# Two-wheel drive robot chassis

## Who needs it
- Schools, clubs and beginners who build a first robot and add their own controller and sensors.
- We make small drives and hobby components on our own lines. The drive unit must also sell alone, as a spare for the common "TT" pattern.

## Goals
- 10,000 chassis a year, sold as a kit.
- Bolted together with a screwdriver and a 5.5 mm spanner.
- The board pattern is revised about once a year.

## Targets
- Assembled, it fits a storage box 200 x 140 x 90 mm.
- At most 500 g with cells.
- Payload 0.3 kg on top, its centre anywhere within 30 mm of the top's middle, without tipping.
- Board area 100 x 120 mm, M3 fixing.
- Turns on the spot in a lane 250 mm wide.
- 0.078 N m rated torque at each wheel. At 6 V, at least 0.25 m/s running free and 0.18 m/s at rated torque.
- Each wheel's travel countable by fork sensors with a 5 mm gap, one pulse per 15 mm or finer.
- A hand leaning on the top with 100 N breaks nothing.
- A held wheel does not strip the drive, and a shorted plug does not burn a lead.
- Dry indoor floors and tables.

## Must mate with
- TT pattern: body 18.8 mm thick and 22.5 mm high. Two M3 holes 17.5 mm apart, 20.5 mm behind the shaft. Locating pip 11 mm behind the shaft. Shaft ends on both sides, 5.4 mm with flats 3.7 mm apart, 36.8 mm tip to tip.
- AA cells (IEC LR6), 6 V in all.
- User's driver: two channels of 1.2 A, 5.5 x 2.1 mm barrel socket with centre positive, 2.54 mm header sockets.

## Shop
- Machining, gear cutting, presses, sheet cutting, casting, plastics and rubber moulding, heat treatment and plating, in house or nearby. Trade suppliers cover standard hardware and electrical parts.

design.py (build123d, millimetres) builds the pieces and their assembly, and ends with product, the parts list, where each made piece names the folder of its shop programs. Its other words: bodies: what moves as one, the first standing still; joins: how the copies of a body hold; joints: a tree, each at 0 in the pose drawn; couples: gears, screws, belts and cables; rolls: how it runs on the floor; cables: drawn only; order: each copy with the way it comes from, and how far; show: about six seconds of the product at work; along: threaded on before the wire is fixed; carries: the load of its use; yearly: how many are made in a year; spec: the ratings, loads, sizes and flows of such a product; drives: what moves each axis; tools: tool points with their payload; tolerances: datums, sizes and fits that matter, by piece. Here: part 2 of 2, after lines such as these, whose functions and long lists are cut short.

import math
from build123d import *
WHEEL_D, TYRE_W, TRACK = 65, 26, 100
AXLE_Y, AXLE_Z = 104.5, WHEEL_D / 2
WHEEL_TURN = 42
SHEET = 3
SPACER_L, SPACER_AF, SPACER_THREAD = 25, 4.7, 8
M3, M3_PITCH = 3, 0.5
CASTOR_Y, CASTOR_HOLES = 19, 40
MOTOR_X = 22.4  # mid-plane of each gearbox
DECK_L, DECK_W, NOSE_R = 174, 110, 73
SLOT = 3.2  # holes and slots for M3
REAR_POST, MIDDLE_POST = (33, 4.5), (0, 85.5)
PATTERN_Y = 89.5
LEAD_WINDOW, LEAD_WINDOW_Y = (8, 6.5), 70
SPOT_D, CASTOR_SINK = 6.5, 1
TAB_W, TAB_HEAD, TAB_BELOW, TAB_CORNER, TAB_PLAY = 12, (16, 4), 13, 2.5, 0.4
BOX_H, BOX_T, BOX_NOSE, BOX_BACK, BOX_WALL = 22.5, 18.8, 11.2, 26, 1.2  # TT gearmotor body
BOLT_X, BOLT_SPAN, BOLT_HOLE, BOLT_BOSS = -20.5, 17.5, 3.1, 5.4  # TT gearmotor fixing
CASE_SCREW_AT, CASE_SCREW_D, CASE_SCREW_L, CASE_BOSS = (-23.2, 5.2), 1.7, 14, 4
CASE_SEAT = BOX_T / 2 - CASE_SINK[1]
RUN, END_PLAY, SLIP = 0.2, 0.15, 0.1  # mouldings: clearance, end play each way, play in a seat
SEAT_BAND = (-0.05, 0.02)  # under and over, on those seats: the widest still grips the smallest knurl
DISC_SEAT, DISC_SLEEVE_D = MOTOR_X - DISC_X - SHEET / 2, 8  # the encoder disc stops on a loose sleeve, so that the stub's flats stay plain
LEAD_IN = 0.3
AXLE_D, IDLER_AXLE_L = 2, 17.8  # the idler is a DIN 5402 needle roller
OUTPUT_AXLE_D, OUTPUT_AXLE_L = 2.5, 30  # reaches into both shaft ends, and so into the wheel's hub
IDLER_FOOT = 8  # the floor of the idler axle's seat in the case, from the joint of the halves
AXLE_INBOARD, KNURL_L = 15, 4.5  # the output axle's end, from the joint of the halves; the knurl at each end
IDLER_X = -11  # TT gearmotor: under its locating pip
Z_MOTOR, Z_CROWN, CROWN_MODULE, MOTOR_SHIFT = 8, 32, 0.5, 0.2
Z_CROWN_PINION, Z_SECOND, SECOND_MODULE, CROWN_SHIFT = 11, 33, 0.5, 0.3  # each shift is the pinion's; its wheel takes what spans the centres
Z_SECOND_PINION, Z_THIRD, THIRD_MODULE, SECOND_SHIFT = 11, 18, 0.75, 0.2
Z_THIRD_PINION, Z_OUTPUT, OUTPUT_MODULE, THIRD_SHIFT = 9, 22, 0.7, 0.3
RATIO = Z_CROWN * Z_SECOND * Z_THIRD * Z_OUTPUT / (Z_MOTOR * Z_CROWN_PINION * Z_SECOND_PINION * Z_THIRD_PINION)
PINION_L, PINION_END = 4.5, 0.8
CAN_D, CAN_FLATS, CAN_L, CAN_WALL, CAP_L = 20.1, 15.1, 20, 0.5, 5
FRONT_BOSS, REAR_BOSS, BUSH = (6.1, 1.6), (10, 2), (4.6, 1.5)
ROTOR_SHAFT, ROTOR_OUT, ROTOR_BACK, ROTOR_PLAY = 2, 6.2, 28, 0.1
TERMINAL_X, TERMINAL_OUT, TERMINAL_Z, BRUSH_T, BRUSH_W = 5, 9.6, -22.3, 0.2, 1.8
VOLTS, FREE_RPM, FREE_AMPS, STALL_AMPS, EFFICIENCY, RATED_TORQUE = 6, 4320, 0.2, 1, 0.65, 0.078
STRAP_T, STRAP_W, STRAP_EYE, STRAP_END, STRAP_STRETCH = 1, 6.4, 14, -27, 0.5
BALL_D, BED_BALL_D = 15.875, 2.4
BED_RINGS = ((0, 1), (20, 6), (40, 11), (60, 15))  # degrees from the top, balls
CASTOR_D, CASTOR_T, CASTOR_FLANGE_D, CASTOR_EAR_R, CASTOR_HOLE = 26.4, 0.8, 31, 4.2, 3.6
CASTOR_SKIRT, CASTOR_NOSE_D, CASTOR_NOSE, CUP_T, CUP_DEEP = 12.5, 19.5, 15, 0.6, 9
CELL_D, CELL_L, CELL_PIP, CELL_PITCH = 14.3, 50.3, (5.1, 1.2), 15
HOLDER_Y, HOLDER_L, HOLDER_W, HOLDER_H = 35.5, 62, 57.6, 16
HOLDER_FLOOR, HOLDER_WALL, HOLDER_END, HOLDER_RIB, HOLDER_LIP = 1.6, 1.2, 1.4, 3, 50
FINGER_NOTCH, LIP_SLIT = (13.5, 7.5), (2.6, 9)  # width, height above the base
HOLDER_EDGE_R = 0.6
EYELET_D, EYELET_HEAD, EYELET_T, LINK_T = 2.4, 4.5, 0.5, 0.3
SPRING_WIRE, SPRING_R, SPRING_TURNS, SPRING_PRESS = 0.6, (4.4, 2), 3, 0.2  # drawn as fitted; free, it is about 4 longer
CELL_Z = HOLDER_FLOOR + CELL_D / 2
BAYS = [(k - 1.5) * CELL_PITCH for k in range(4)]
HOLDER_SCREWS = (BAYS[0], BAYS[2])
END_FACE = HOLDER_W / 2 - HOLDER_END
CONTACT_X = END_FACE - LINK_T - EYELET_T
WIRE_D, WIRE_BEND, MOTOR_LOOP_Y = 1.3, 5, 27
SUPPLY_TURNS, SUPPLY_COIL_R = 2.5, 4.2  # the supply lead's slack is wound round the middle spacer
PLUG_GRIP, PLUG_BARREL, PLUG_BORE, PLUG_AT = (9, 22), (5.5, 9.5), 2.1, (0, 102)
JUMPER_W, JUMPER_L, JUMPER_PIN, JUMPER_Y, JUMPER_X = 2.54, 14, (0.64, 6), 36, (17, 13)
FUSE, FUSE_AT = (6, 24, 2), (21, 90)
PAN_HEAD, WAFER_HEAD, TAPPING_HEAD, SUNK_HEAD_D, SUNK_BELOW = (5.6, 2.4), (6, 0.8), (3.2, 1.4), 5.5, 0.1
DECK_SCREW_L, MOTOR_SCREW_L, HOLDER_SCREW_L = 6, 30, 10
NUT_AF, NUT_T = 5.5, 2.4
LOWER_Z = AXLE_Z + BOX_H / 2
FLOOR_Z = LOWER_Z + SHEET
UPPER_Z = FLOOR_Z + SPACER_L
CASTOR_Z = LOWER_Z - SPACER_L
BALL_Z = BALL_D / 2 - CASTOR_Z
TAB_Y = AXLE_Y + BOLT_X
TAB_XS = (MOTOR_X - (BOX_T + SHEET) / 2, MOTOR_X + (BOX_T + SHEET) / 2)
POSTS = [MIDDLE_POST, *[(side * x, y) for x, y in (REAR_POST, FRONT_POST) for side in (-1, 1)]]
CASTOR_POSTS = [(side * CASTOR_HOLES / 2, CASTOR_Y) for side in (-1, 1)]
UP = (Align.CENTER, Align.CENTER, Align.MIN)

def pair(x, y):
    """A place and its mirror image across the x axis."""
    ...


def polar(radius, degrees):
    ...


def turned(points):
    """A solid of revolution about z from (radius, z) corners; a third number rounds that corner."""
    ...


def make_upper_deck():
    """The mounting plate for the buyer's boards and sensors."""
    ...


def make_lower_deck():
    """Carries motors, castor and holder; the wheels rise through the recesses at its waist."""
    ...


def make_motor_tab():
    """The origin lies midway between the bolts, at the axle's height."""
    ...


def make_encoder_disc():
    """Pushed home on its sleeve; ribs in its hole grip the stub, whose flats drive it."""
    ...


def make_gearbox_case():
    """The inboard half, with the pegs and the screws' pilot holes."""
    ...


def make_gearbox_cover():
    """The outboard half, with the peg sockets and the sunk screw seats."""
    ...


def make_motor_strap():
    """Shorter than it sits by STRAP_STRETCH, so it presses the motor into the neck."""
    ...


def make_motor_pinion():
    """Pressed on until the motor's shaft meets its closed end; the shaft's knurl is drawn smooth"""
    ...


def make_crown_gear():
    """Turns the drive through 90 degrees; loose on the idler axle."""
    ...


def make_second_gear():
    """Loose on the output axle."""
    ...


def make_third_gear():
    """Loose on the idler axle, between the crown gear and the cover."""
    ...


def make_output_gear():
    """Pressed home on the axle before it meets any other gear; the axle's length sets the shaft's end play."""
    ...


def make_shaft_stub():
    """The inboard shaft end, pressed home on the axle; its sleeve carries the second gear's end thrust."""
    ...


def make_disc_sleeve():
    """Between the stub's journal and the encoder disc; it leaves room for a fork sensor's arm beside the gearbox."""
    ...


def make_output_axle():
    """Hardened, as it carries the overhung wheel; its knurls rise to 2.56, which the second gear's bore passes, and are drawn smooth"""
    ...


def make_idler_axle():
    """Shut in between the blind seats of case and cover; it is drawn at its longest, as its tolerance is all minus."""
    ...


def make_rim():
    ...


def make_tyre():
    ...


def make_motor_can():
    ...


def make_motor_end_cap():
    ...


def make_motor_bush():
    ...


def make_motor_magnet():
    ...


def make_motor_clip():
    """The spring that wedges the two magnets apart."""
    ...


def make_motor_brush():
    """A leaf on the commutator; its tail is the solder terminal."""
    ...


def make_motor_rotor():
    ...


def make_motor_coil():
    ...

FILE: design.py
# ======================================================================== bought: ball castor
def make_castor_housing():
    outer, nose, t = CASTOR_D / 2, CASTOR_NOSE_D / 2, CASTOR_T
    mouth = math.sqrt((BALL_D / 2 + RUN) ** 2 - (CASTOR_NOSE - t + BALL_Z) ** 2)
    angle = math.degrees(math.acos((CASTOR_FLANGE_D / 2 - CASTOR_EAR_R) / (CASTOR_HOLES / 2)))
    (ax, ay), (bx, by) = polar(CASTOR_FLANGE_D / 2, angle), polar(CASTOR_EAR_R, angle)
    bx += CASTOR_HOLES / 2
    with BuildPart() as housing:
        with BuildSketch():
            Polygon((bx, by), (ax, ay), (-ax, ay), (-bx, by), (-bx, -by), (-ax, -ay), (ax, -ay), (bx, -by), align=None)
            Circle(CASTOR_FLANGE_D / 2)
            with GridLocations(CASTOR_HOLES, 0, 2, 1):
                Circle(CASTOR_EAR_R)
                Circle(CASTOR_HOLE / 2, mode=Mode.SUBTRACT)
            Circle(outer, mode=Mode.SUBTRACT)
        extrude(amount=-t)
        add(turned([(outer + 1, 0), (outer + 1, -t), (outer, -t, 0.5), (outer, -CASTOR_SKIRT, 3), (nose, -CASTOR_SKIRT), (nose - 1, -CASTOR_NOSE, 1.2),
                    (mouth, -CASTOR_NOSE), (mouth, t - CASTOR_NOSE), (nose - 1.5, t - CASTOR_NOSE), (nose - 0.5, t - CASTOR_SKIRT),
                    (outer - t, t - CASTOR_SKIRT, 3 - t), (outer - t, 0, t)]))
    return housing.part


def make_castor_cup():
    wall, race = CASTOR_D / 2 - CASTOR_T, BALL_D / 2 + BED_BALL_D
    dome, floor = race + CUP_T, CUP_T - CUP_DEEP
    inner_foot, outer_foot = math.sqrt(race**2 - (CUP_DEEP + BALL_Z) ** 2), math.sqrt(dome**2 - (floor - BALL_Z) ** 2)
    with BuildPart() as cup:
        with BuildSketch(Plane.XZ):
            with BuildLine():
                RadiusArc((0, BALL_Z + dome), (outer_foot, floor), dome)
                Polyline((outer_foot, floor), (wall - CUP_T, floor), (wall - CUP_T, -LEAD_IN), (wall, -LEAD_IN), (wall, -CUP_DEEP), (inner_foot, -CUP_DEEP))
                RadiusArc((inner_foot, -CUP_DEEP), (0, BALL_Z + race), -race)
                Line((0, BALL_Z + race), (0, BALL_Z + dome))
            make_face()
        revolve(axis=Axis.Z)
    return cup.part


def ball(diameter):
    with BuildPart(mode=Mode.PRIVATE) as sphere:
        Sphere(diameter / 2)
    return sphere.part


def make_castor_ball():
    return ball(BALL_D)


def make_castor_bed_ball():
    return ball(BED_BALL_D)


# ======================================================================== bought: supply and leads
def make_holder_tray():
    edge, lip = HOLDER_L / 2, HOLDER_L / 2 - BAYS[-1]
    with BuildPart() as side_wall:
        with BuildSketch(Plane.YZ):
            with Locations((BAYS[-1], CELL_Z)):
                Circle(lip)
                Circle(lip - HOLDER_WALL, mode=Mode.SUBTRACT)
                Polygon((0, 0), (2 * lip, 0), polar(2 * lip, HOLDER_LIP), align=None, mode=Mode.INTERSECT)
            with Locations((edge, 0)):
                Rectangle(HOLDER_WALL, CELL_Z, align=(Align.MAX, Align.MIN))
        extrude(amount=END_FACE, both=True)
        with BuildSketch(Plane.XZ):
            with Locations((0, FINGER_NOTCH[1])):
                RectangleRounded(FINGER_NOTCH[0], HOLDER_H, 1.5, align=(Align.CENTER, Align.MIN))
            with Locations((0, LIP_SLIT[1] - 0.5)), GridLocations(2 * END_FACE - LIP_SLIT[0] - 1, 0, 2, 1):
                RectangleRounded(LIP_SLIT[0] + 1, HOLDER_H, 1, align=(Align.CENTER, Align.MIN))
        extrude(amount=-HOLDER_L, mode=Mode.SUBTRACT)
    with BuildPart() as tray:
        with BuildSketch(Plane.YZ.offset(END_FACE)) as end:
            Rectangle(HOLDER_L, HOLDER_H, align=(Align.CENTER, Align.MIN))
            fillet(end.vertices().group_by(Axis.Y)[-1], HOLDER_H - CELL_Z)
            with Locations(*[(y, CELL_Z) for y in BAYS]):
                Circle(EYELET_D / 2, mode=Mode.SUBTRACT)
        extrude(amount=HOLDER_END)
        fillet([e for e in tray.faces().sort_by(Axis.X)[-1].outer_wire().edges() if e.center().Z > 0.01], HOLDER_EDGE_R)
        with BuildSketch(Plane.XZ):  # gusset on the middle rib
            Polygon((END_FACE - CELL_D, HOLDER_FLOOR), (END_FACE, HOLDER_FLOOR), (END_FACE, CELL_Z - EYELET_HEAD / 2), align=None)
        extrude(amount=HOLDER_WALL / 2, both=True)
        mirror(about=Plane.YZ)
        Box(2 * END_FACE, HOLDER_L, HOLDER_FLOOR, align=UP)
        with GridLocations(0, CELL_PITCH, 1, 3):
            Box(2 * END_FACE, HOLDER_WALL, HOLDER_FLOOR + HOLDER_RIB, align=UP)
        with PolarLocations(0, 2):
            add(side_wall.part)
        with Locations(*[(0, y, HOLDER_FLOOR) for y in HOLDER_SCREWS]):
            CounterSinkHole(SLOT / 2, SUNK_HEAD_D / 2 + SUNK_BELOW, counter_sink_angle=90)
    return tray.part


def make_holder_eyelet():
    """Through an end wall, whose inner face is z = 0; the inner head is the contact."""
    head, shank = EYELET_HEAD / 2, EYELET_D / 2
    return turned([(0, LINK_T + EYELET_T), (head, LINK_T + EYELET_T), (head, LINK_T), (shank, LINK_T), (shank, -HOLDER_END),
                   (head - 0.5, -HOLDER_END), (head - 0.5, -HOLDER_END - EYELET_T), (0, -HOLDER_END - EYELET_T)])


def make_holder_link():
    with BuildPart() as link:
        with BuildSketch():
            SlotCenterToCenter(CELL_PITCH, EYELET_HEAD)
            with GridLocations(CELL_PITCH, 0, 2, 1):
                Circle(EYELET_D / 2, mode=Mode.SUBTRACT)
        extrude(amount=LINK_T)
    return link.part


def make_holder_tag():
    """Under the two end eyelets, in place of a link."""
    with BuildPart() as tag:
        Cylinder(EYELET_HEAD / 2, LINK_T, align=UP)
        Hole(EYELET_D / 2)
    return tag.part


def make_holder_spring():
    """A conical spring on its seat disc, from the eyelet's head to the cell."""
    height = 2 * CONTACT_X - CELL_L + SPRING_PRESS - SPRING_WIRE
    with BuildPart() as spring:
        with BuildLine() as coil:
            Helix(height / SPRING_TURNS, height, SPRING_R[0], (0, 0, SPRING_WIRE / 2), cone_angle=-math.degrees(math.atan((SPRING_R[0] - SPRING_R[1]) / height)))
        with BuildSketch(Plane(coil.line @ 0, z_dir=coil.line % 0)):
            Circle(SPRING_WIRE / 2)
        sweep(path=coil.line, is_frenet=True)
        Cylinder(SPRING_R[0] + SPRING_WIRE, LINK_T / 2, align=UP)
    return spring.part


def make_cell():
    r, shoulder = CELL_D / 2, CELL_L - CELL_PIP[1]
    return turned([(0, 0), (r, 0, 0.5), (r, shoulder, 0.5), (CELL_PIP[0] / 2, shoulder), (CELL_PIP[0] / 2, CELL_L), (0, CELL_L)])


def make_plug_grip():
    r, length = PLUG_GRIP[0] / 2, PLUG_GRIP[1]
    return turned([(0, 0), (r / 2, 0), (0.7 * r, length / 3), (r, length / 3 + 1), (r, length, 1), (0, length)])


def make_plug_barrel():
    """DC plug 5.5 x 2.1, centre positive."""
    with BuildPart() as barrel:
        with Locations((0, 0, PLUG_GRIP[1])):
            Cylinder(PLUG_BARREL[0] / 2, PLUG_BARREL[1], align=UP)
        chamfer(barrel.edges().group_by(Axis.Z)[-1], LEAD_IN)
        with Locations((0, 0, PLUG_GRIP[1] + 1)):
            Cylinder(PLUG_BORE / 2, PLUG_BARREL[1], align=UP, mode=Mode.SUBTRACT)
    return barrel.part


def make_fuse():
    with BuildPart() as fuse:
        Box(*FUSE, align=UP)
        fillet(fuse.edges().filter_by(Axis.Y), 0.4 * FUSE[2])
    return fuse.part


def make_jumper_housing():
    with BuildPart() as housing:
        Box(JUMPER_W, JUMPER_W, JUMPER_L, align=UP)
        add(make_jumper_pin(), mode=Mode.SUBTRACT)
    return housing.part


def make_jumper_pin():
    """For a 2.54 mm header socket."""
    with BuildPart(mode=Mode.PRIVATE) as contact:
        with Locations((0, 0, JUMPER_L / 2)):
            Box(WIRE_D, WIRE_D, JUMPER_L / 3)  # the crimp, latched in the housing
            Box(JUMPER_PIN[0], JUMPER_PIN[0], JUMPER_L / 2 + JUMPER_PIN[1], align=UP)
    return contact.part


# ======================================================================== bought: fasteners
def cross_recess(width, top):
    with BuildPart(mode=Mode.PRIVATE) as cross:
        with Locations((0, 0, top)):
            with PolarLocations(0, 2, angular_range=180):
                Box(width, width / 4.5, 1.1 * width)
            Cone(width / 6, 5 * width / 6, 1.1 * width, mode=Mode.INTERSECT)
    return cross.part


def pan_screw(diameter, length, head, point):
    r, (across, high) = diameter / 2, head
    with BuildPart(mode=Mode.PRIVATE) as screw:
        add(turned([(0, high), (across / 2, high, 0.55 * high), (across / 2, 0), (r, 0), (r, point[1] - length), (point[0], -length), (0, -length)]))
        add(cross_recess(0.55 * across, high), mode=Mode.SUBTRACT)
    return screw.part


def make_deck_screw():
    return pan_screw(M3, DECK_SCREW_L, PAN_HEAD, (1.15, 0.35))


def make_castor_screw():
    return pan_screw(M3, DECK_SCREW_L, WAFER_HEAD, (1.15, 0.35))


def make_motor_screw():
    return pan_screw(M3, MOTOR_SCREW_L, PAN_HEAD, (1.15, 0.35))


def make_case_screw():
    return pan_screw(CASE_SCREW_D, CASE_SCREW_L, TAPPING_HEAD, (0.15, 1.35))


def make_holder_screw():
    r, head = M3 / 2, SUNK_HEAD_D / 2
    with BuildPart() as screw:
        add(turned([(0, 0), (head, 0), (r, r - head), (r, LEAD_IN - HOLDER_SCREW_L), (r - LEAD_IN, -HOLDER_SCREW_L), (0, -HOLDER_SCREW_L)]))
        add(cross_recess(head, 0), mode=Mode.SUBTRACT)
    return screw.part


def hexagon_bar(flats, length):
    with BuildPart(mode=Mode.PRIVATE) as bar:
        Cylinder(0.59 * flats, length, align=UP)
        chamfer(bar.edges().filter_by(GeomType.CIRCLE), 0.08 * flats)
        with BuildSketch():
            RegularPolygon(flats / 2, 6, major_radius=False)
        extrude(amount=length, mode=Mode.INTERSECT)
    return bar.part


def make_nut():
    with BuildPart() as nut:
        add(hexagon_bar(NUT_AF, NUT_T))
        Hole(M3 / 2)
    return nut.part


def make_spacer():
    with BuildPart() as spacer:
        add(hexagon_bar(SPACER_AF, SPACER_L))
        with Locations((0, 0, 0), (0, 0, SPACER_L - SPACER_THREAD)):
            Cylinder(M3 / 2, SPACER_THREAD, align=UP, mode=Mode.SUBTRACT)
    return spacer.part


# ======================================================================== places
def frame(origin, x_dir, z_dir):
    return Plane(origin, x_dir, z_dir).location


def meshed(angle, teeth, mate_teeth, toward):
    """The angle of a mate that lies in the direction toward from a gear at that angle."""
    return toward + 180 + 180 / mate_teeth - (angle - toward) * teeth / mate_teeth


THIRD_TURN = meshed(WHEEL_TURN, Z_OUTPUT, Z_THIRD_PINION, 180)
SECOND_TURN = meshed(THIRD_TURN, Z_THIRD, Z_SECOND_PINION, 0)
CROWN_TURN = meshed(SECOND_TURN, Z_SECOND, Z_CROWN_PINION, 180)
ROTOR_TURN = -90 - (CROWN_TURN - 180 + 180 / Z_CROWN) * Z_CROWN / Z_MOTOR

SIDES = (-1, 1)  # left, right: the same gearmotor, turned over
FLIP = Rot(180, 0, 0)
BOXES = [frame((side * MOTOR_X, AXLE_Y, AXLE_Z), (0, 1, 0), (side, 0, 0)) for side in SIDES]
SHAFTS = [box * Rot(0, 0, WHEEL_TURN) for box in BOXES]
WHEELS = [shaft * Pos(0, 0, TRACK / 2 - MOTOR_X) for shaft in SHAFTS]
MOTORS = [box * frame((-BOX_BACK, 0, 0), (0, 1, 0), (1, 0, 0)) for box in BOXES]
ROTORS = [motor * Rot(0, 0, ROTOR_TURN) for motor in MOTORS]
BOLTS = [box * Pos(x, y) for box in BOXES for x, y in pair(BOLT_X, BOLT_SPAN / 2)]
CASTOR = Pos(0, CASTOR_Y, CASTOR_Z)
BED = [Rot(0, 0, 360 * k / count) * Rot(0, tilt, 0) * Pos(0, 0, (BALL_D + BED_BALL_D) / 2) for tilt, count in BED_RINGS for k in range(count)]
HOLDER = Pos(0, HOLDER_Y, FLOOR_Z)
PLUS_ENDS = (1, -1, 1, -1)  # the side to which each cell's plus points
PLUG = frame((*PLUG_AT, FLOOR_Z + PLUG_GRIP[0] / 2), (1, 0, 0), (0, 1, 0))
JUMPER_Z = FLOOR_Z + HOLDER_H + JUMPER_W / 2 + 0.5  # clear of the thickest cell, on their stiff leads
JUMPERS = [frame((side * x, JUMPER_Y, JUMPER_Z), (1, 0, 0), (0, 1, 0)) for side in SIDES for x in JUMPER_X]


def end_wall(side, y, inward=0):
    """A frame on the inside of one of the holder's end walls, z toward the cells."""
    return HOLDER * frame((side * (END_FACE - inward), y, CELL_Z), (0, 1, 0), (-side, 0, 0))


if __name__ == "__main__":
    tab, disc, rim, tyre = make_motor_tab(), make_encoder_disc(), make_rim(), make_tyre()
    case, cover, strap, case_screw = make_gearbox_case(), make_gearbox_cover(), make_motor_strap(), make_case_screw()
    pinion, crown, second, third, output = make_motor_pinion(), make_crown_gear(), make_second_gear(), make_third_gear(), make_output_gear()
    stub, disc_sleeve, output_axle, idler_axle = make_shaft_stub(), make_disc_sleeve(), make_output_axle(), make_idler_axle()
    can, end_cap, bush, magnet, clip = make_motor_can(), make_motor_end_cap(), make_motor_bush(), make_motor_magnet(), make_motor_clip()
    brush, rotor, coil, bed_ball = make_motor_brush(), make_motor_rotor(), make_motor_coil(), make_castor_bed_ball()
    eyelet, link, tag, spring, cell = make_holder_eyelet(), make_holder_link(), make_holder_tag(), make_holder_spring(), make_cell()
    jumper_housing, jumper_pin, castor_screw = make_jumper_housing(), make_jumper_pin(), make_castor_screw()
    spacer, deck_screw, motor_screw, holder_screw, nut = make_spacer(), make_deck_screw(), make_motor_screw(), make_holder_screw(), make_nut()
    assembly = Compound(children=[
        Location((0, 0, LOWER_Z)) * make_lower_deck(),  # Lower deck-1
        Location((0, 0, UPPER_Z)) * make_upper_deck(),  # Upper deck-1
        *[frame((side * x - SHEET / 2, TAB_Y, AXLE_Z), (0, 1, 0), (1, 0, 0)) * tab for side in SIDES for x in TAB_XS],  # Motor tab
        *[box * FLIP * case for box in BOXES],  # Gearbox case
        *[box * cover for box in BOXES],  # Gearbox cover
        *[box * Pos(x, y, CASE_SEAT) * case_screw for box in BOXES for x, y in pair(*CASE_SCREW_AT)],  # Case screw
        *[box * strap for box in BOXES],  # Motor strap
        *[box * Pos(IDLER_X, 0, -IDLER_FOOT) * idler_axle for box in BOXES],  # Idler axle
        *[place * Pos(0, 0, ROTOR_OUT + PINION_END - PINION_L) * pinion for place in ROTORS],  # Motor pinion
        *[box * Pos(IDLER_X, 0) * Rot(0, 0, CROWN_TURN) * crown for box in BOXES],  # Crown gear
        *[box * Rot(0, 0, SECOND_TURN) * second for box in BOXES],  # Second gear
        *[box * Pos(IDLER_X, 0) * Rot(0, 0, THIRD_TURN) * third for box in BOXES],  # Third gear
        *[shaft * output for shaft in SHAFTS],  # Output gear
        *[shaft * Pos(0, 0, -AXLE_INBOARD) * output_axle for shaft in SHAFTS],  # Output axle
        *[shaft * FLIP * stub for shaft in SHAFTS],  # Shaft stub
        *[shaft * Pos(0, 0, -DISC_SEAT) * disc_sleeve for shaft in SHAFTS],  # Disc sleeve
        *[shaft * Pos(0, 0, -DISC_SEAT - SHEET) * disc for shaft in SHAFTS],  # Encoder disc
        *[wheel * rim for wheel in WHEELS],  # Rim
        *[wheel * tyre for wheel in WHEELS],  # Tyre
        *[motor * can for motor in MOTORS],  # Motor can
        *[motor * end_cap for motor in MOTORS],  # Motor end cap
        *[motor * Pos(0, 0, z) * bush for motor in MOTORS for z in (FRONT_BOSS[1] - BUSH[1], -CAN_L - CAP_L)],  # Motor bush
        *[motor * Rot(0, 0, turn) * magnet for motor in MOTORS for turn in (0, 180)],  # Motor magnet
        *[motor * clip for motor in MOTORS],  # Motor clip
        *[motor * Pos(0, 0, TERMINAL_Z) * Rot(0, turn, 0) * brush for motor in MOTORS for turn in (0, 180)],  # Motor brush
        *[place * rotor for place in ROTORS],  # Motor rotor
        *[place * Rot(0, 0, turn) * coil for place in ROTORS for turn in (0, 120, 240)],  # Motor coil
        *[bolt * Pos(0, 0, BOX_T / 2 + SHEET) * motor_screw for bolt in BOLTS],  # Motor screw
        *[bolt * Pos(0, 0, -BOX_T / 2 - SHEET - NUT_T) * nut for bolt in BOLTS],  # Nut
        *[Pos(0, HOLDER_Y + y, LOWER_Z - NUT_T) * nut for y in HOLDER_SCREWS],  # Nut
        *[Pos(x, y, FLOOR_Z) * spacer for x, y in POSTS],  # Spacer
        *[Pos(x, y, CASTOR_Z) * spacer for x, y in CASTOR_POSTS],  # Spacer
        *[Pos(x, y, UPPER_Z + SHEET) * deck_screw for x, y in POSTS],  # Deck screw
        *[Pos(x, y, LOWER_Z) * FLIP * deck_screw for x, y in POSTS],  # Deck screw
        *[Pos(x, y, FLOOR_Z - CASTOR_SINK) * castor_screw for x, y in CASTOR_POSTS],  # Castor screw
        *[Pos(x, y, CASTOR_Z - CASTOR_T) * FLIP * deck_screw for x, y in CASTOR_POSTS],  # Deck screw
        CASTOR * make_castor_housing(),  # Castor housing-1
        CASTOR * make_castor_cup(),  # Castor cup-1
        CASTOR * Pos(0, 0, BALL_Z) * make_castor_ball(),  # Castor ball-1
        *[CASTOR * Pos(0, 0, BALL_Z) * place * bed_ball for place in BED],  # Castor bed ball
        HOLDER * make_holder_tray(),  # Holder tray-1
        *[end_wall(side, y) * eyelet for side in SIDES for y in BAYS],  # Holder eyelet
        *[end_wall(side, y) * link for side, y in ((-1, -CELL_PITCH), (1, 0), (-1, CELL_PITCH))],  # Holder link
        *[end_wall(1, y) * tag for y in (BAYS[0], BAYS[-1])],  # Holder tag
        *[end_wall(-side, y, LINK_T + EYELET_T) * spring for side, y in zip(PLUS_ENDS, BAYS)],  # Holder spring
        *[HOLDER * Pos(0, y, HOLDER_FLOOR - SUNK_BELOW) * holder_screw for y in HOLDER_SCREWS],  # Holder screw
        *[HOLDER * frame((side * (CONTACT_X - CELL_L), y, CELL_Z), (0, 1, 0), (side, 0, 0)) * cell for side, y in zip(PLUS_ENDS, BAYS)],  # Cell
        Pos(*FUSE_AT, FLOOR_Z) * make_fuse(),  # Fuse-1
        PLUG * make_plug_grip(),  # Plug grip-1
        PLUG * make_plug_barrel(),  # Plug barrel-1
        *[place * jumper_housing for place in JUMPERS],  # Jumper housing
        *[place * jumper_pin for place in JUMPERS],  # Jumper pin
    ])


# ======================================================================== product
def copies(name, first, last=None):
    return [f"{name}-{n}" for n in range(first, (last or first) + 1)]


def made(name, material, finish, **more):
    return {name: {"folder": name.lower().replace(" ", "_"), "material": material, "finish": finish, **more}}


def unit(bought, *parts):
    return {name: {"bought": bought, "material": material, "finish": finish, "grams": grams} for name, material, finish, grams in parts}


def m3_thread(male, z0, z1):
    return {"male": male, "d": M3, "pitch": M3_PITCH, "from": [0, 0, z0], "to": [0, 0, z1]}


RED, YELLOW, WHITE, BLACK = "#e8102a plastic", "#fbd024 plastic", "white plastic", "black plastic"
PIECES = {
    **made("Upper deck", "acrylic", RED),
    **made("Lower deck", "acrylic", RED),
    **made("Motor tab", "acrylic", RED),
    **made("Encoder disc", "acrylic", RED),
    **made("Gearbox case", "ABS", YELLOW),
    **made("Gearbox cover", "ABS", YELLOW),
    **made("Motor strap", "TPU", "clear", flexible=True),
    **made("Motor pinion", "acetal (POM)", WHITE),
    **made("Crown gear", "acetal (POM)", WHITE),
    **made("Second gear", "acetal (POM)", WHITE),
    **made("Third gear", "acetal (POM)", WHITE),
    **made("Output gear", "acetal (POM)", WHITE),
    **made("Shaft stub", "acetal (POM)", WHITE),
    **made("Disc sleeve", "acetal (POM)", WHITE),
    **made("Output axle", "alloy steel 42CrMo4", "nickel"),
    **made("Rim", "ABS", YELLOW),
    **made("Tyre", "rubber NR", "black rubber"),
    **unit(f"brushed DC motor 130, {VOLTS} V, {FREE_RPM} rpm, {FREE_AMPS} A free, {STALL_AMPS} A stalled, knurled shaft {ROTOR_OUT} long, thermal cut-out built into the end cap",
           ("Motor can", "steel", "zinc steel", 5.5), ("Motor end cap", "nylon", BLACK, 0.9), ("Motor bush", "bronze", "bronze", 0.15),
           ("Motor magnet", "ferrite", "dark grey paint", 2), ("Motor clip", "spring steel", "steel", 0.2), ("Motor brush", "phosphor bronze", "copper", 0.035),
           ("Motor rotor", "steel", "steel", 5), ("Motor coil", "copper", "copper", 0.6)),
    **unit("ball castor 16, pressed steel, two-hole flange 40, 15 kg",
           ("Castor housing", "steel", "nickel", 12), ("Castor cup", "steel", "nickel", 5), ("Castor ball", "bearing steel", "chrome", 16.4),
           ("Castor bed ball", "bearing steel", "chrome", 0.06)),
    **unit("battery holder 4 x AA, 62 x 58 x 16, leads, 6 V",
           ("Holder tray", "PP", BLACK, 9.5), ("Holder eyelet", "brass", "nickel", 0.15), ("Holder link", "steel", "nickel", 0.15),
           ("Holder tag", "steel", "nickel", 0.03), ("Holder spring", "spring steel", "nickel", 0.25)),
    **unit("DC barrel plug 5.5 x 2.1, 2 A", ("Plug grip", "PVC", BLACK, 1.6), ("Plug barrel", "brass", "nickel", 1.5)),
    **unit("jumper plug, single pin 2.54, 3 A", ("Jumper housing", "nylon", BLACK, 0.1), ("Jumper pin", "brass", "nickel", 0.1)),
    "Cell": {"bought": "CELL AA", "finish": "black paint", "grams": 23},
    "Fuse": {"bought": "resettable fuse, PTC strap in shrink sleeve, 15 V, holds 2 A", "material": "PVC", "finish": BLACK, "grams": 0.5},
    "Idler axle": {"bought": f"needle roller {AXLE_D} x {IDLER_AXLE_L}, DIN 5402, length h13", "material": "bearing steel", "finish": "steel", "grams": 0.44},
    "Case screw": {"bought": f"TAPPING {CASE_SCREW_D}x{CASE_SCREW_L}"},
    "Deck screw": {"bought": f"ISO7045 M3x{DECK_SCREW_L} with locking patch", "finish": "nickel"},
    "Motor screw": {"bought": f"ISO7045 M3x{MOTOR_SCREW_L}", "finish": "nickel"},  # no patch: its drag would wedge the upper nut's corner into the deck
    "Holder screw": {"bought": "countersunk cross-recess screw M3 x 10, ISO 7046, with locking patch", "material": "steel", "finish": "nickel", "grams": 0.6,
                     "threads": [m3_thread(True, (M3 - SUNK_HEAD_D) / 2, -HOLDER_SCREW_L)]},
    "Castor screw": {"bought": "wafer-head cross-recess screw M3 x 6, head 6 x 0.8, with locking patch", "material": "steel", "finish": "nickel", "grams": 0.45,
                     "threads": [m3_thread(True, 0, -DECK_SCREW_L)]},
    "Nut": {"bought": "ISO4032 M3", "finish": "nickel"},
    "Spacer": {"bought": "hexagon standoff M3 x 25, female-female, 4.7 across flats, brass", "material": "brass", "finish": "brass", "grams": 3.3,
               "threads": [m3_thread(False, 0, SPACER_THREAD), m3_thread(False, SPACER_L, SPACER_L - SPACER_THREAD)]},
}
PIECES["Holder spring"]["flexible"] = True

PRESS_SEATS = {"Output gear": OUTPUT_AXLE_L - AXLE_INBOARD - KNURL_L / 2, "Shaft stub": AXLE_INBOARD - KNURL_L / 2, "Motor pinion": PINION_L / 2}
TOLERANCES = {name: {"features": [{"at": [0, 0, z], "size": list(SEAT_BAND)}]} for name, z in PRESS_SEATS.items()}

# N m at a stalled wheel: the motor's constant from its free run, times the current that its friction leaves, through the gears
TORQUE_CONSTANT = VOLTS * (1 - FREE_AMPS / STALL_AMPS) / (FREE_RPM * math.pi / 30)
STALL_TORQUE = round(TORQUE_CONSTANT * (STALL_AMPS - FREE_AMPS) * RATIO * EFFICIENCY, 3)

ABOVE, BELOW, FRONT, REAR, RIGHT, LEFT = [0, 0, 1], [0, 0, -1], [0, 1, 0], [0, -1, 0], [1, 0, 0], [-1, 0, 0]
BODIES = {"chassis": ["Lower deck-1"], "castor ball": ["Castor ball-1"]}
JOINS, JOINTS, COUPLES, DRIVES, GEARMOTORS, MOUNTS, CABLES = [], [], [], [], [], [], []
for n, (side, name) in enumerate(zip(SIDES, ("left", "right")), 1):
    out, inward = [side, 0, 0], [-side, 0, 0]
    on_output, on_idler = [side * MOTOR_X, AXLE_Y, AXLE_Z], [side * MOTOR_X, AXLE_Y + IDLER_X, AXLE_Z]
    coils = copies("Motor coil", 3 * n - 2, 3 * n)
    BODIES |= {
        f"{name} wheel": [f"{piece}-{n}" for piece in ("Output gear", "Output axle", "Shaft stub", "Disc sleeve", "Encoder disc", "Rim", "Tyre")],
        f"{name} third gear": [f"Third gear-{n}"],
        f"{name} second gear": [f"Second gear-{n}"],
        f"{name} crown gear": [f"Crown gear-{n}"],
        f"{name} rotor": [f"Motor rotor-{n}", f"Motor pinion-{n}", *coils],
    }
    JOINS += [[f"{a}-{n}", f"{b}-{n}", how] for a, b, how in (
        ("Output axle", "Output gear", "press"), ("Output axle", "Shaft stub", "press"), ("Encoder disc", "Shaft stub", "press"),
        ("Rim", "Output gear", "press"), ("Motor pinion", "Motor rotor", "press"),
        ("Tyre", "Rim", "snap"),  # stretched over a flange, and gripping the bed by its own tension
        ("Motor strap", "Gearbox case", "snap"), ("Motor strap", "Gearbox cover", "snap"))]  # its eyes are stretched over the hooks
    JOINTS += [{"name": f"{name} {part}", "type": "hinge", "on": "chassis", "moves": f"{name} {part}", "at": at, "axis": axis} for part, at, axis in (
        ("wheel", on_output, [-1, 0, 0]), ("third gear", on_idler, [-1, 0, 0]), ("second gear", on_output, [-1, 0, 0]),
        ("crown gear", on_idler, [-1, 0, 0]), ("rotor", [side * MOTOR_X, AXLE_Y - BOX_BACK, AXLE_Z], [0, 1, 0]))]
    COUPLES += [{"follows": f"{name} {follows}", "drive": f"{name} {drive}", "ratio": ratio, "between": [f"{a}-{n}", f"{b}-{n}"]} for follows, drive, ratio, a, b in (
        ("third gear", "wheel", -Z_OUTPUT / Z_THIRD_PINION, "Third gear", "Output gear"),
        ("second gear", "third gear", -Z_THIRD / Z_SECOND_PINION, "Second gear", "Third gear"),
        ("crown gear", "second gear", -Z_SECOND / Z_CROWN_PINION, "Crown gear", "Second gear"),
        ("rotor", "crown gear", side * Z_CROWN / Z_MOTOR, "Motor pinion", "Crown gear"))]
    DRIVES.append({"joint": f"{name} wheel", "by": [f"Motor can-{n}", f"Motor rotor-{n}"], "rated": RATED_TORQUE, "peak": STALL_TORQUE,
                   "speed": round(FREE_RPM / RATIO * 360 / 60), "brake": False})
    motor_parts = [*[f"Motor {part}-{n}" for part in ("can", "end cap", "clip", "rotor")], *coils,
                   *[copy for part in ("bush", "magnet", "brush") for copy in copies(f"Motor {part}", 2 * n - 1, 2 * n)]]
    GEARMOTORS += [
        {"group": f"{name} motor", "steps": [{"put": motor_parts}, {"put": [f"Motor pinion-{n}"], "from": [0, 1, 0], "travel": 10}]},
        {"group": f"{name} output shaft", "steps": [{"put": [f"Output gear-{n}"]}, {"put": [f"Output axle-{n}"], "from": inward, "travel": 15}]},
        {"group": f"{name} gearmotor", "steps": [  # stacked in the cover, so that no gear is pressed while it enters a mesh
            {"put": [f"Gearbox cover-{n}"]},
            {"put": [f"@{name} output shaft"], "from": inward, "travel": 35},
            *[{"put": [f"{piece}-{n}"], "from": inward, "travel": 35} for piece in (
                "Idler axle", "Third gear", "Second gear", "Crown gear", "Shaft stub", "Gearbox case")],
            {"put": copies("Case screw", 2 * n - 1, 2 * n), "from": out, "travel": 20},
            {"put": [f"@{name} motor"], "from": REAR, "travel": 25},
            {"put": [f"Motor strap-{n}"], "from": REAR, "travel": 30},
            {"put": [f"Disc sleeve-{n}"], "from": inward, "travel": 10},
            {"put": [f"Encoder disc-{n}"], "from": inward, "travel": 10}]},
        {"group": f"{name} road wheel", "steps": [{"put": [f"Rim-{n}"]}, {"put": [f"Tyre-{n}"], "from": out, "travel": 30}]},
    ]
    inner_tab, outer_tab = copies("Motor tab", 2 * n - 1, 2 * n)
    lower, upper = (2 * n - 1, 2 * n)[::-side]
    MOUNTS += [  # the deck lies upside down on the tabs' heads, so gearmotor and upper nut lie in place by their weight
        {"put": [inner_tab], "from": ABOVE, "travel": 35},
        {"put": [f"@{name} gearmotor"], "from": BELOW, "travel": 35},
        {"put": [outer_tab], "from": ABOVE, "travel": 35},
        {"put": [f"Nut-{upper}"], "from": BELOW, "travel": 30},
        {"put": [f"Motor screw-{upper}", f"Motor screw-{lower}"], "from": out, "travel": 35},
        {"put": [f"Nut-{lower}"], "from": inward, "travel": 6},
    ]

JOINS += [[cell, "Holder tray-1", "rests"] for cell in copies("Cell", 2, 3)]  # the inner cells have no lip; their springs wedge them in their bays

# The ball rolls any way without end
JOINTS.append({"name": "castor", "type": "ball", "range": {"tilt": [-180, 180], "lean": [-180, 180]}, "on": "chassis", "moves": "castor ball", "at": [0, CASTOR_Y, BALL_D / 2], "axis": [-1, 0, 0]})


def lead(finish, *points, side=1):
    """A wire through (place, direction) pairs, given for the right side."""
    return {"d": WIRE_D, "finish": finish, "through": [["chassis", *([side * x, y, z] for x, y, z in point)] for point in points]}


def motor_lead(strap_y, lane, pin_x):
    """Up between can and strap, which takes a pull off the solder; through the deck; back over the cells, with 100 mm to reach a board."""
    clamped, window_y, loop = MOTOR_X - (CAN_FLATS + WIRE_D) / 2, strap_y + LEAD_WINDOW[1], (pin_x - lane) / 2
    return [((clamped, strap_y, AXLE_Z - TERMINAL_X), ABOVE),
            ((clamped, strap_y, AXLE_Z + STRAP_W / 2), ABOVE),
            (((clamped + lane) / 2, (strap_y + window_y) / 2, LOWER_Z - 3), (lane - clamped, window_y - strap_y, 0)),
            ((lane, window_y, FLOOR_Z - 0.5), ABOVE),
            ((lane, window_y, JUMPER_Z - WIRE_BEND), ABOVE),
            ((lane, window_y - WIRE_BEND, JUMPER_Z), REAR),
            ((lane, MOTOR_LOOP_Y, JUMPER_Z), REAR),
            ((lane + loop, MOTOR_LOOP_Y - loop, JUMPER_Z), RIGHT),
            ((pin_x, MOTOR_LOOP_Y, JUMPER_Z), FRONT),
            ((pin_x, JUMPER_Y, JUMPER_Z), FRONT)]


def supply_lead(core):
    """Core 0 or 1 of the twin lead: round the inner tab's head, up the middle spacer in a coil that keeps it off the tyres, and to the plug."""
    (x, y), low, quarters = MIDDLE_POST, FLOOR_Z + (core + 0.6) * WIRE_D, round(4 * SUPPLY_TURNS)
    coil = [((x + u, y + v, low + k * 0.55 * WIRE_D), (*polar(1, -90 * (k + 1)), 0)) for k in range(quarters + 1) for u, v in [polar(SUPPLY_COIL_R, -90 * k)]]
    return [((FUSE_AT[0] - WIRE_BEND, FUSE_AT[1] + FUSE[1] / 2 + WIRE_BEND, low), LEFT),
            ((SUPPLY_COIL_R + WIRE_BEND, TAB_Y + TAB_HEAD[0], low), (-1, -2, 0)),
            *coil,
            ((*PLUG_AT, FLOOR_Z + PLUG_GRIP[0] / 2 + (core - 0.5) * WIRE_D), FRONT)]


TAG_X, TAG_Y = MOTOR_X - TERMINAL_OUT, AXLE_Y - BOX_BACK + TERMINAL_Z  # the motor's solder terminals
for side in SIDES:
    CABLES += [
        lead("red plastic", ((TAG_X, TAG_Y, AXLE_Z - TERMINAL_X), BELOW), ((TAG_X + 1.4, TAG_Y + 4.7, AXLE_Z - 2 * TERMINAL_X), FRONT),
             *motor_lead(TAG_Y + 9.3, 0.7 * WIRE_D, JUMPER_X[0]), side=side),
        lead(BLACK, ((TAG_X, TAG_Y, AXLE_Z + TERMINAL_X), (-1, 0, -1)), ((TAG_X - 5.5, TAG_Y, AXLE_Z - TERMINAL_X), BELOW),
             ((TAG_X - 2, TAG_Y + 3.3, AXLE_Z - 2 * TERMINAL_X), (1, 1, 0)), *motor_lead(TAG_Y + 6.6, 2.1 * WIRE_D, JUMPER_X[1]), side=side)]

LEAD_X, LEAD_Z, FUSE_Z = HOLDER_W / 2 + EYELET_T, FLOOR_Z + CELL_Z, FLOOR_Z + FUSE[2] / 2
PLUS_X, PLUS_Z, HOLDER_FRONT = FUSE_AT[0] + FUSE[0] / 2 + WIRE_D, FLOOR_Z + 0.6 * WIRE_D, HOLDER_Y + HOLDER_L / 2

CABLES += [
    lead(BLACK, ((LEAD_X, HOLDER_Y + BAYS[-1], LEAD_Z), (1, 2, 0)), ((LEAD_X + 1, HOLDER_FRONT + 1, LEAD_Z - 2), (-1, 2, -1)),
         ((FUSE_AT[0], FUSE_AT[1] - FUSE[1] / 2, FUSE_Z), FRONT)),
    lead(BLACK, ((FUSE_AT[0], FUSE_AT[1] + FUSE[1] / 2, FUSE_Z), FRONT), *supply_lead(1)),
    lead(BLACK, ((LEAD_X, HOLDER_Y + BAYS[0], LEAD_Z), (1, 2, -1)), ((LEAD_X + 1, HOLDER_Y, PLUS_Z), FRONT), ((LEAD_X + 1, HOLDER_FRONT - 1, PLUS_Z), FRONT),
         ((PLUS_X, TAB_Y, PLUS_Z), FRONT), ((PLUS_X, FUSE_AT[1] + FUSE[1] / 2 - 2, PLUS_Z), FRONT), *supply_lead(0)),
]

ORDER = [
    *GEARMOTORS,
    {"put": ["Lower deck-1"]},
    *MOUNTS,
    {"put": ["@left road wheel"], "from": [-1, 0, 0], "travel": 30},
    {"put": ["@right road wheel"], "from": [1, 0, 0], "travel": 30},
    {"put": copies("Spacer", 6, 7), "from": BELOW, "travel": 10},
    {"put": copies("Castor screw", 1, 2), "from": ABOVE, "travel": 10},
    {"put": ["Holder tray-1", *copies("Holder eyelet", 1, 8), *copies("Holder link", 1, 3), *copies("Holder tag", 1, 2), *copies("Holder spring", 1, 4)], "from": ABOVE, "travel": 20},
    {"put": copies("Holder screw", 1, 2), "from": ABOVE, "travel": 25},
    {"put": copies("Nut", 5, 6), "from": BELOW, "travel": 10},
    {"put": ["Castor housing-1", "Castor cup-1", "Castor ball-1", *copies("Castor bed ball", 1, len(BED))], "from": BELOW, "travel": 20},
    {"put": copies("Deck screw", 11, 12), "from": BELOW, "travel": 20},
    {"put": ["Cell-1"], "path": [[0, 3.6, 3], [0, 0, 20]]},
    {"put": ["Cell-4"], "path": [[0, -3.6, 3], [0, 0, 20]]},
    {"put": copies("Cell", 2, 3), "from": ABOVE, "travel": 20},
    {"put": copies("Spacer", 1, 5), "from": ABOVE, "travel": 10},
    {"put": copies("Deck screw", 6, 10), "from": BELOW, "travel": 30},
    {"put": ["Fuse-1"], "from": ABOVE, "travel": 20},  # fuse and plugs are already on their leads, and are only laid in place here
    {"put": ["Plug grip-1", "Plug barrel-1"], "from": ABOVE, "travel": 20},
    *[{"put": [f"Jumper housing-{n}", f"Jumper pin-{n}"], "from": ABOVE, "travel": 10} for n in range(1, 5)],
    {"put": ["Upper deck-1"], "from": ABOVE, "travel": 20},
    {"put": copies("Deck screw", 1, 5), "from": ABOVE, "travel": 10},
]

product = {
    "name": "Magician two-wheel robot chassis",
    "yearly": 10000,
    "pieces": PIECES,
    "bodies": BODIES,
    "joins": JOINS,
    "tolerances": TOLERANCES,
    "joints": JOINTS,
    "couples": COUPLES,
    "drives": DRIVES,
    "tools": [{"on": "Upper deck-1", "at": [0, PATTERN_Y, UPPER_Z + SHEET], "payload_kg": 0.3}],
    "rolls": {"along": [0, 1, 0], "wheels": [["left wheel", "Tyre-1"], ["right wheel", "Tyre-2"], ["castor.turn", "Castor ball-1"]]},
    # Supply: one rail of 6 V from four AA cells in series; 0.4 A running free, 2 A with both motors stalled. It leaves by the barrel plug, centre positive.
    # The fuse is against a shorted plug or lead (7 A). Unwound from its spacer, the lead reaches the upper deck round the rear corner, 40 behind the tyre.
    # Left and right motor: 6 V, 1 A stalled; each has a red and a black 0.2 mm2 lead to two jumper pins, for one channel of the buyer's driver.
    "cables": CABLES,
    "order": ORDER,
    "show": [{"move": {"roll": 250}, "seconds": 2.5}, {"move": {"roll": -100}, "seconds": 2.5}, {"move": {"roll": 0}, "seconds": 1}],
    "carries": [{"on": ["Upper deck-1"], "newtons": 3}],
    "spec": {"size": [TRACK + TYRE_W, DECK_L, UPPER_Z + SHEET + PAN_HEAD[1]], "volts": VOLTS,
             "loads": [{"joint": drive["joint"], "newton_metres": drive["rated"]} for drive in DRIVES],
             "grams": 420},
}
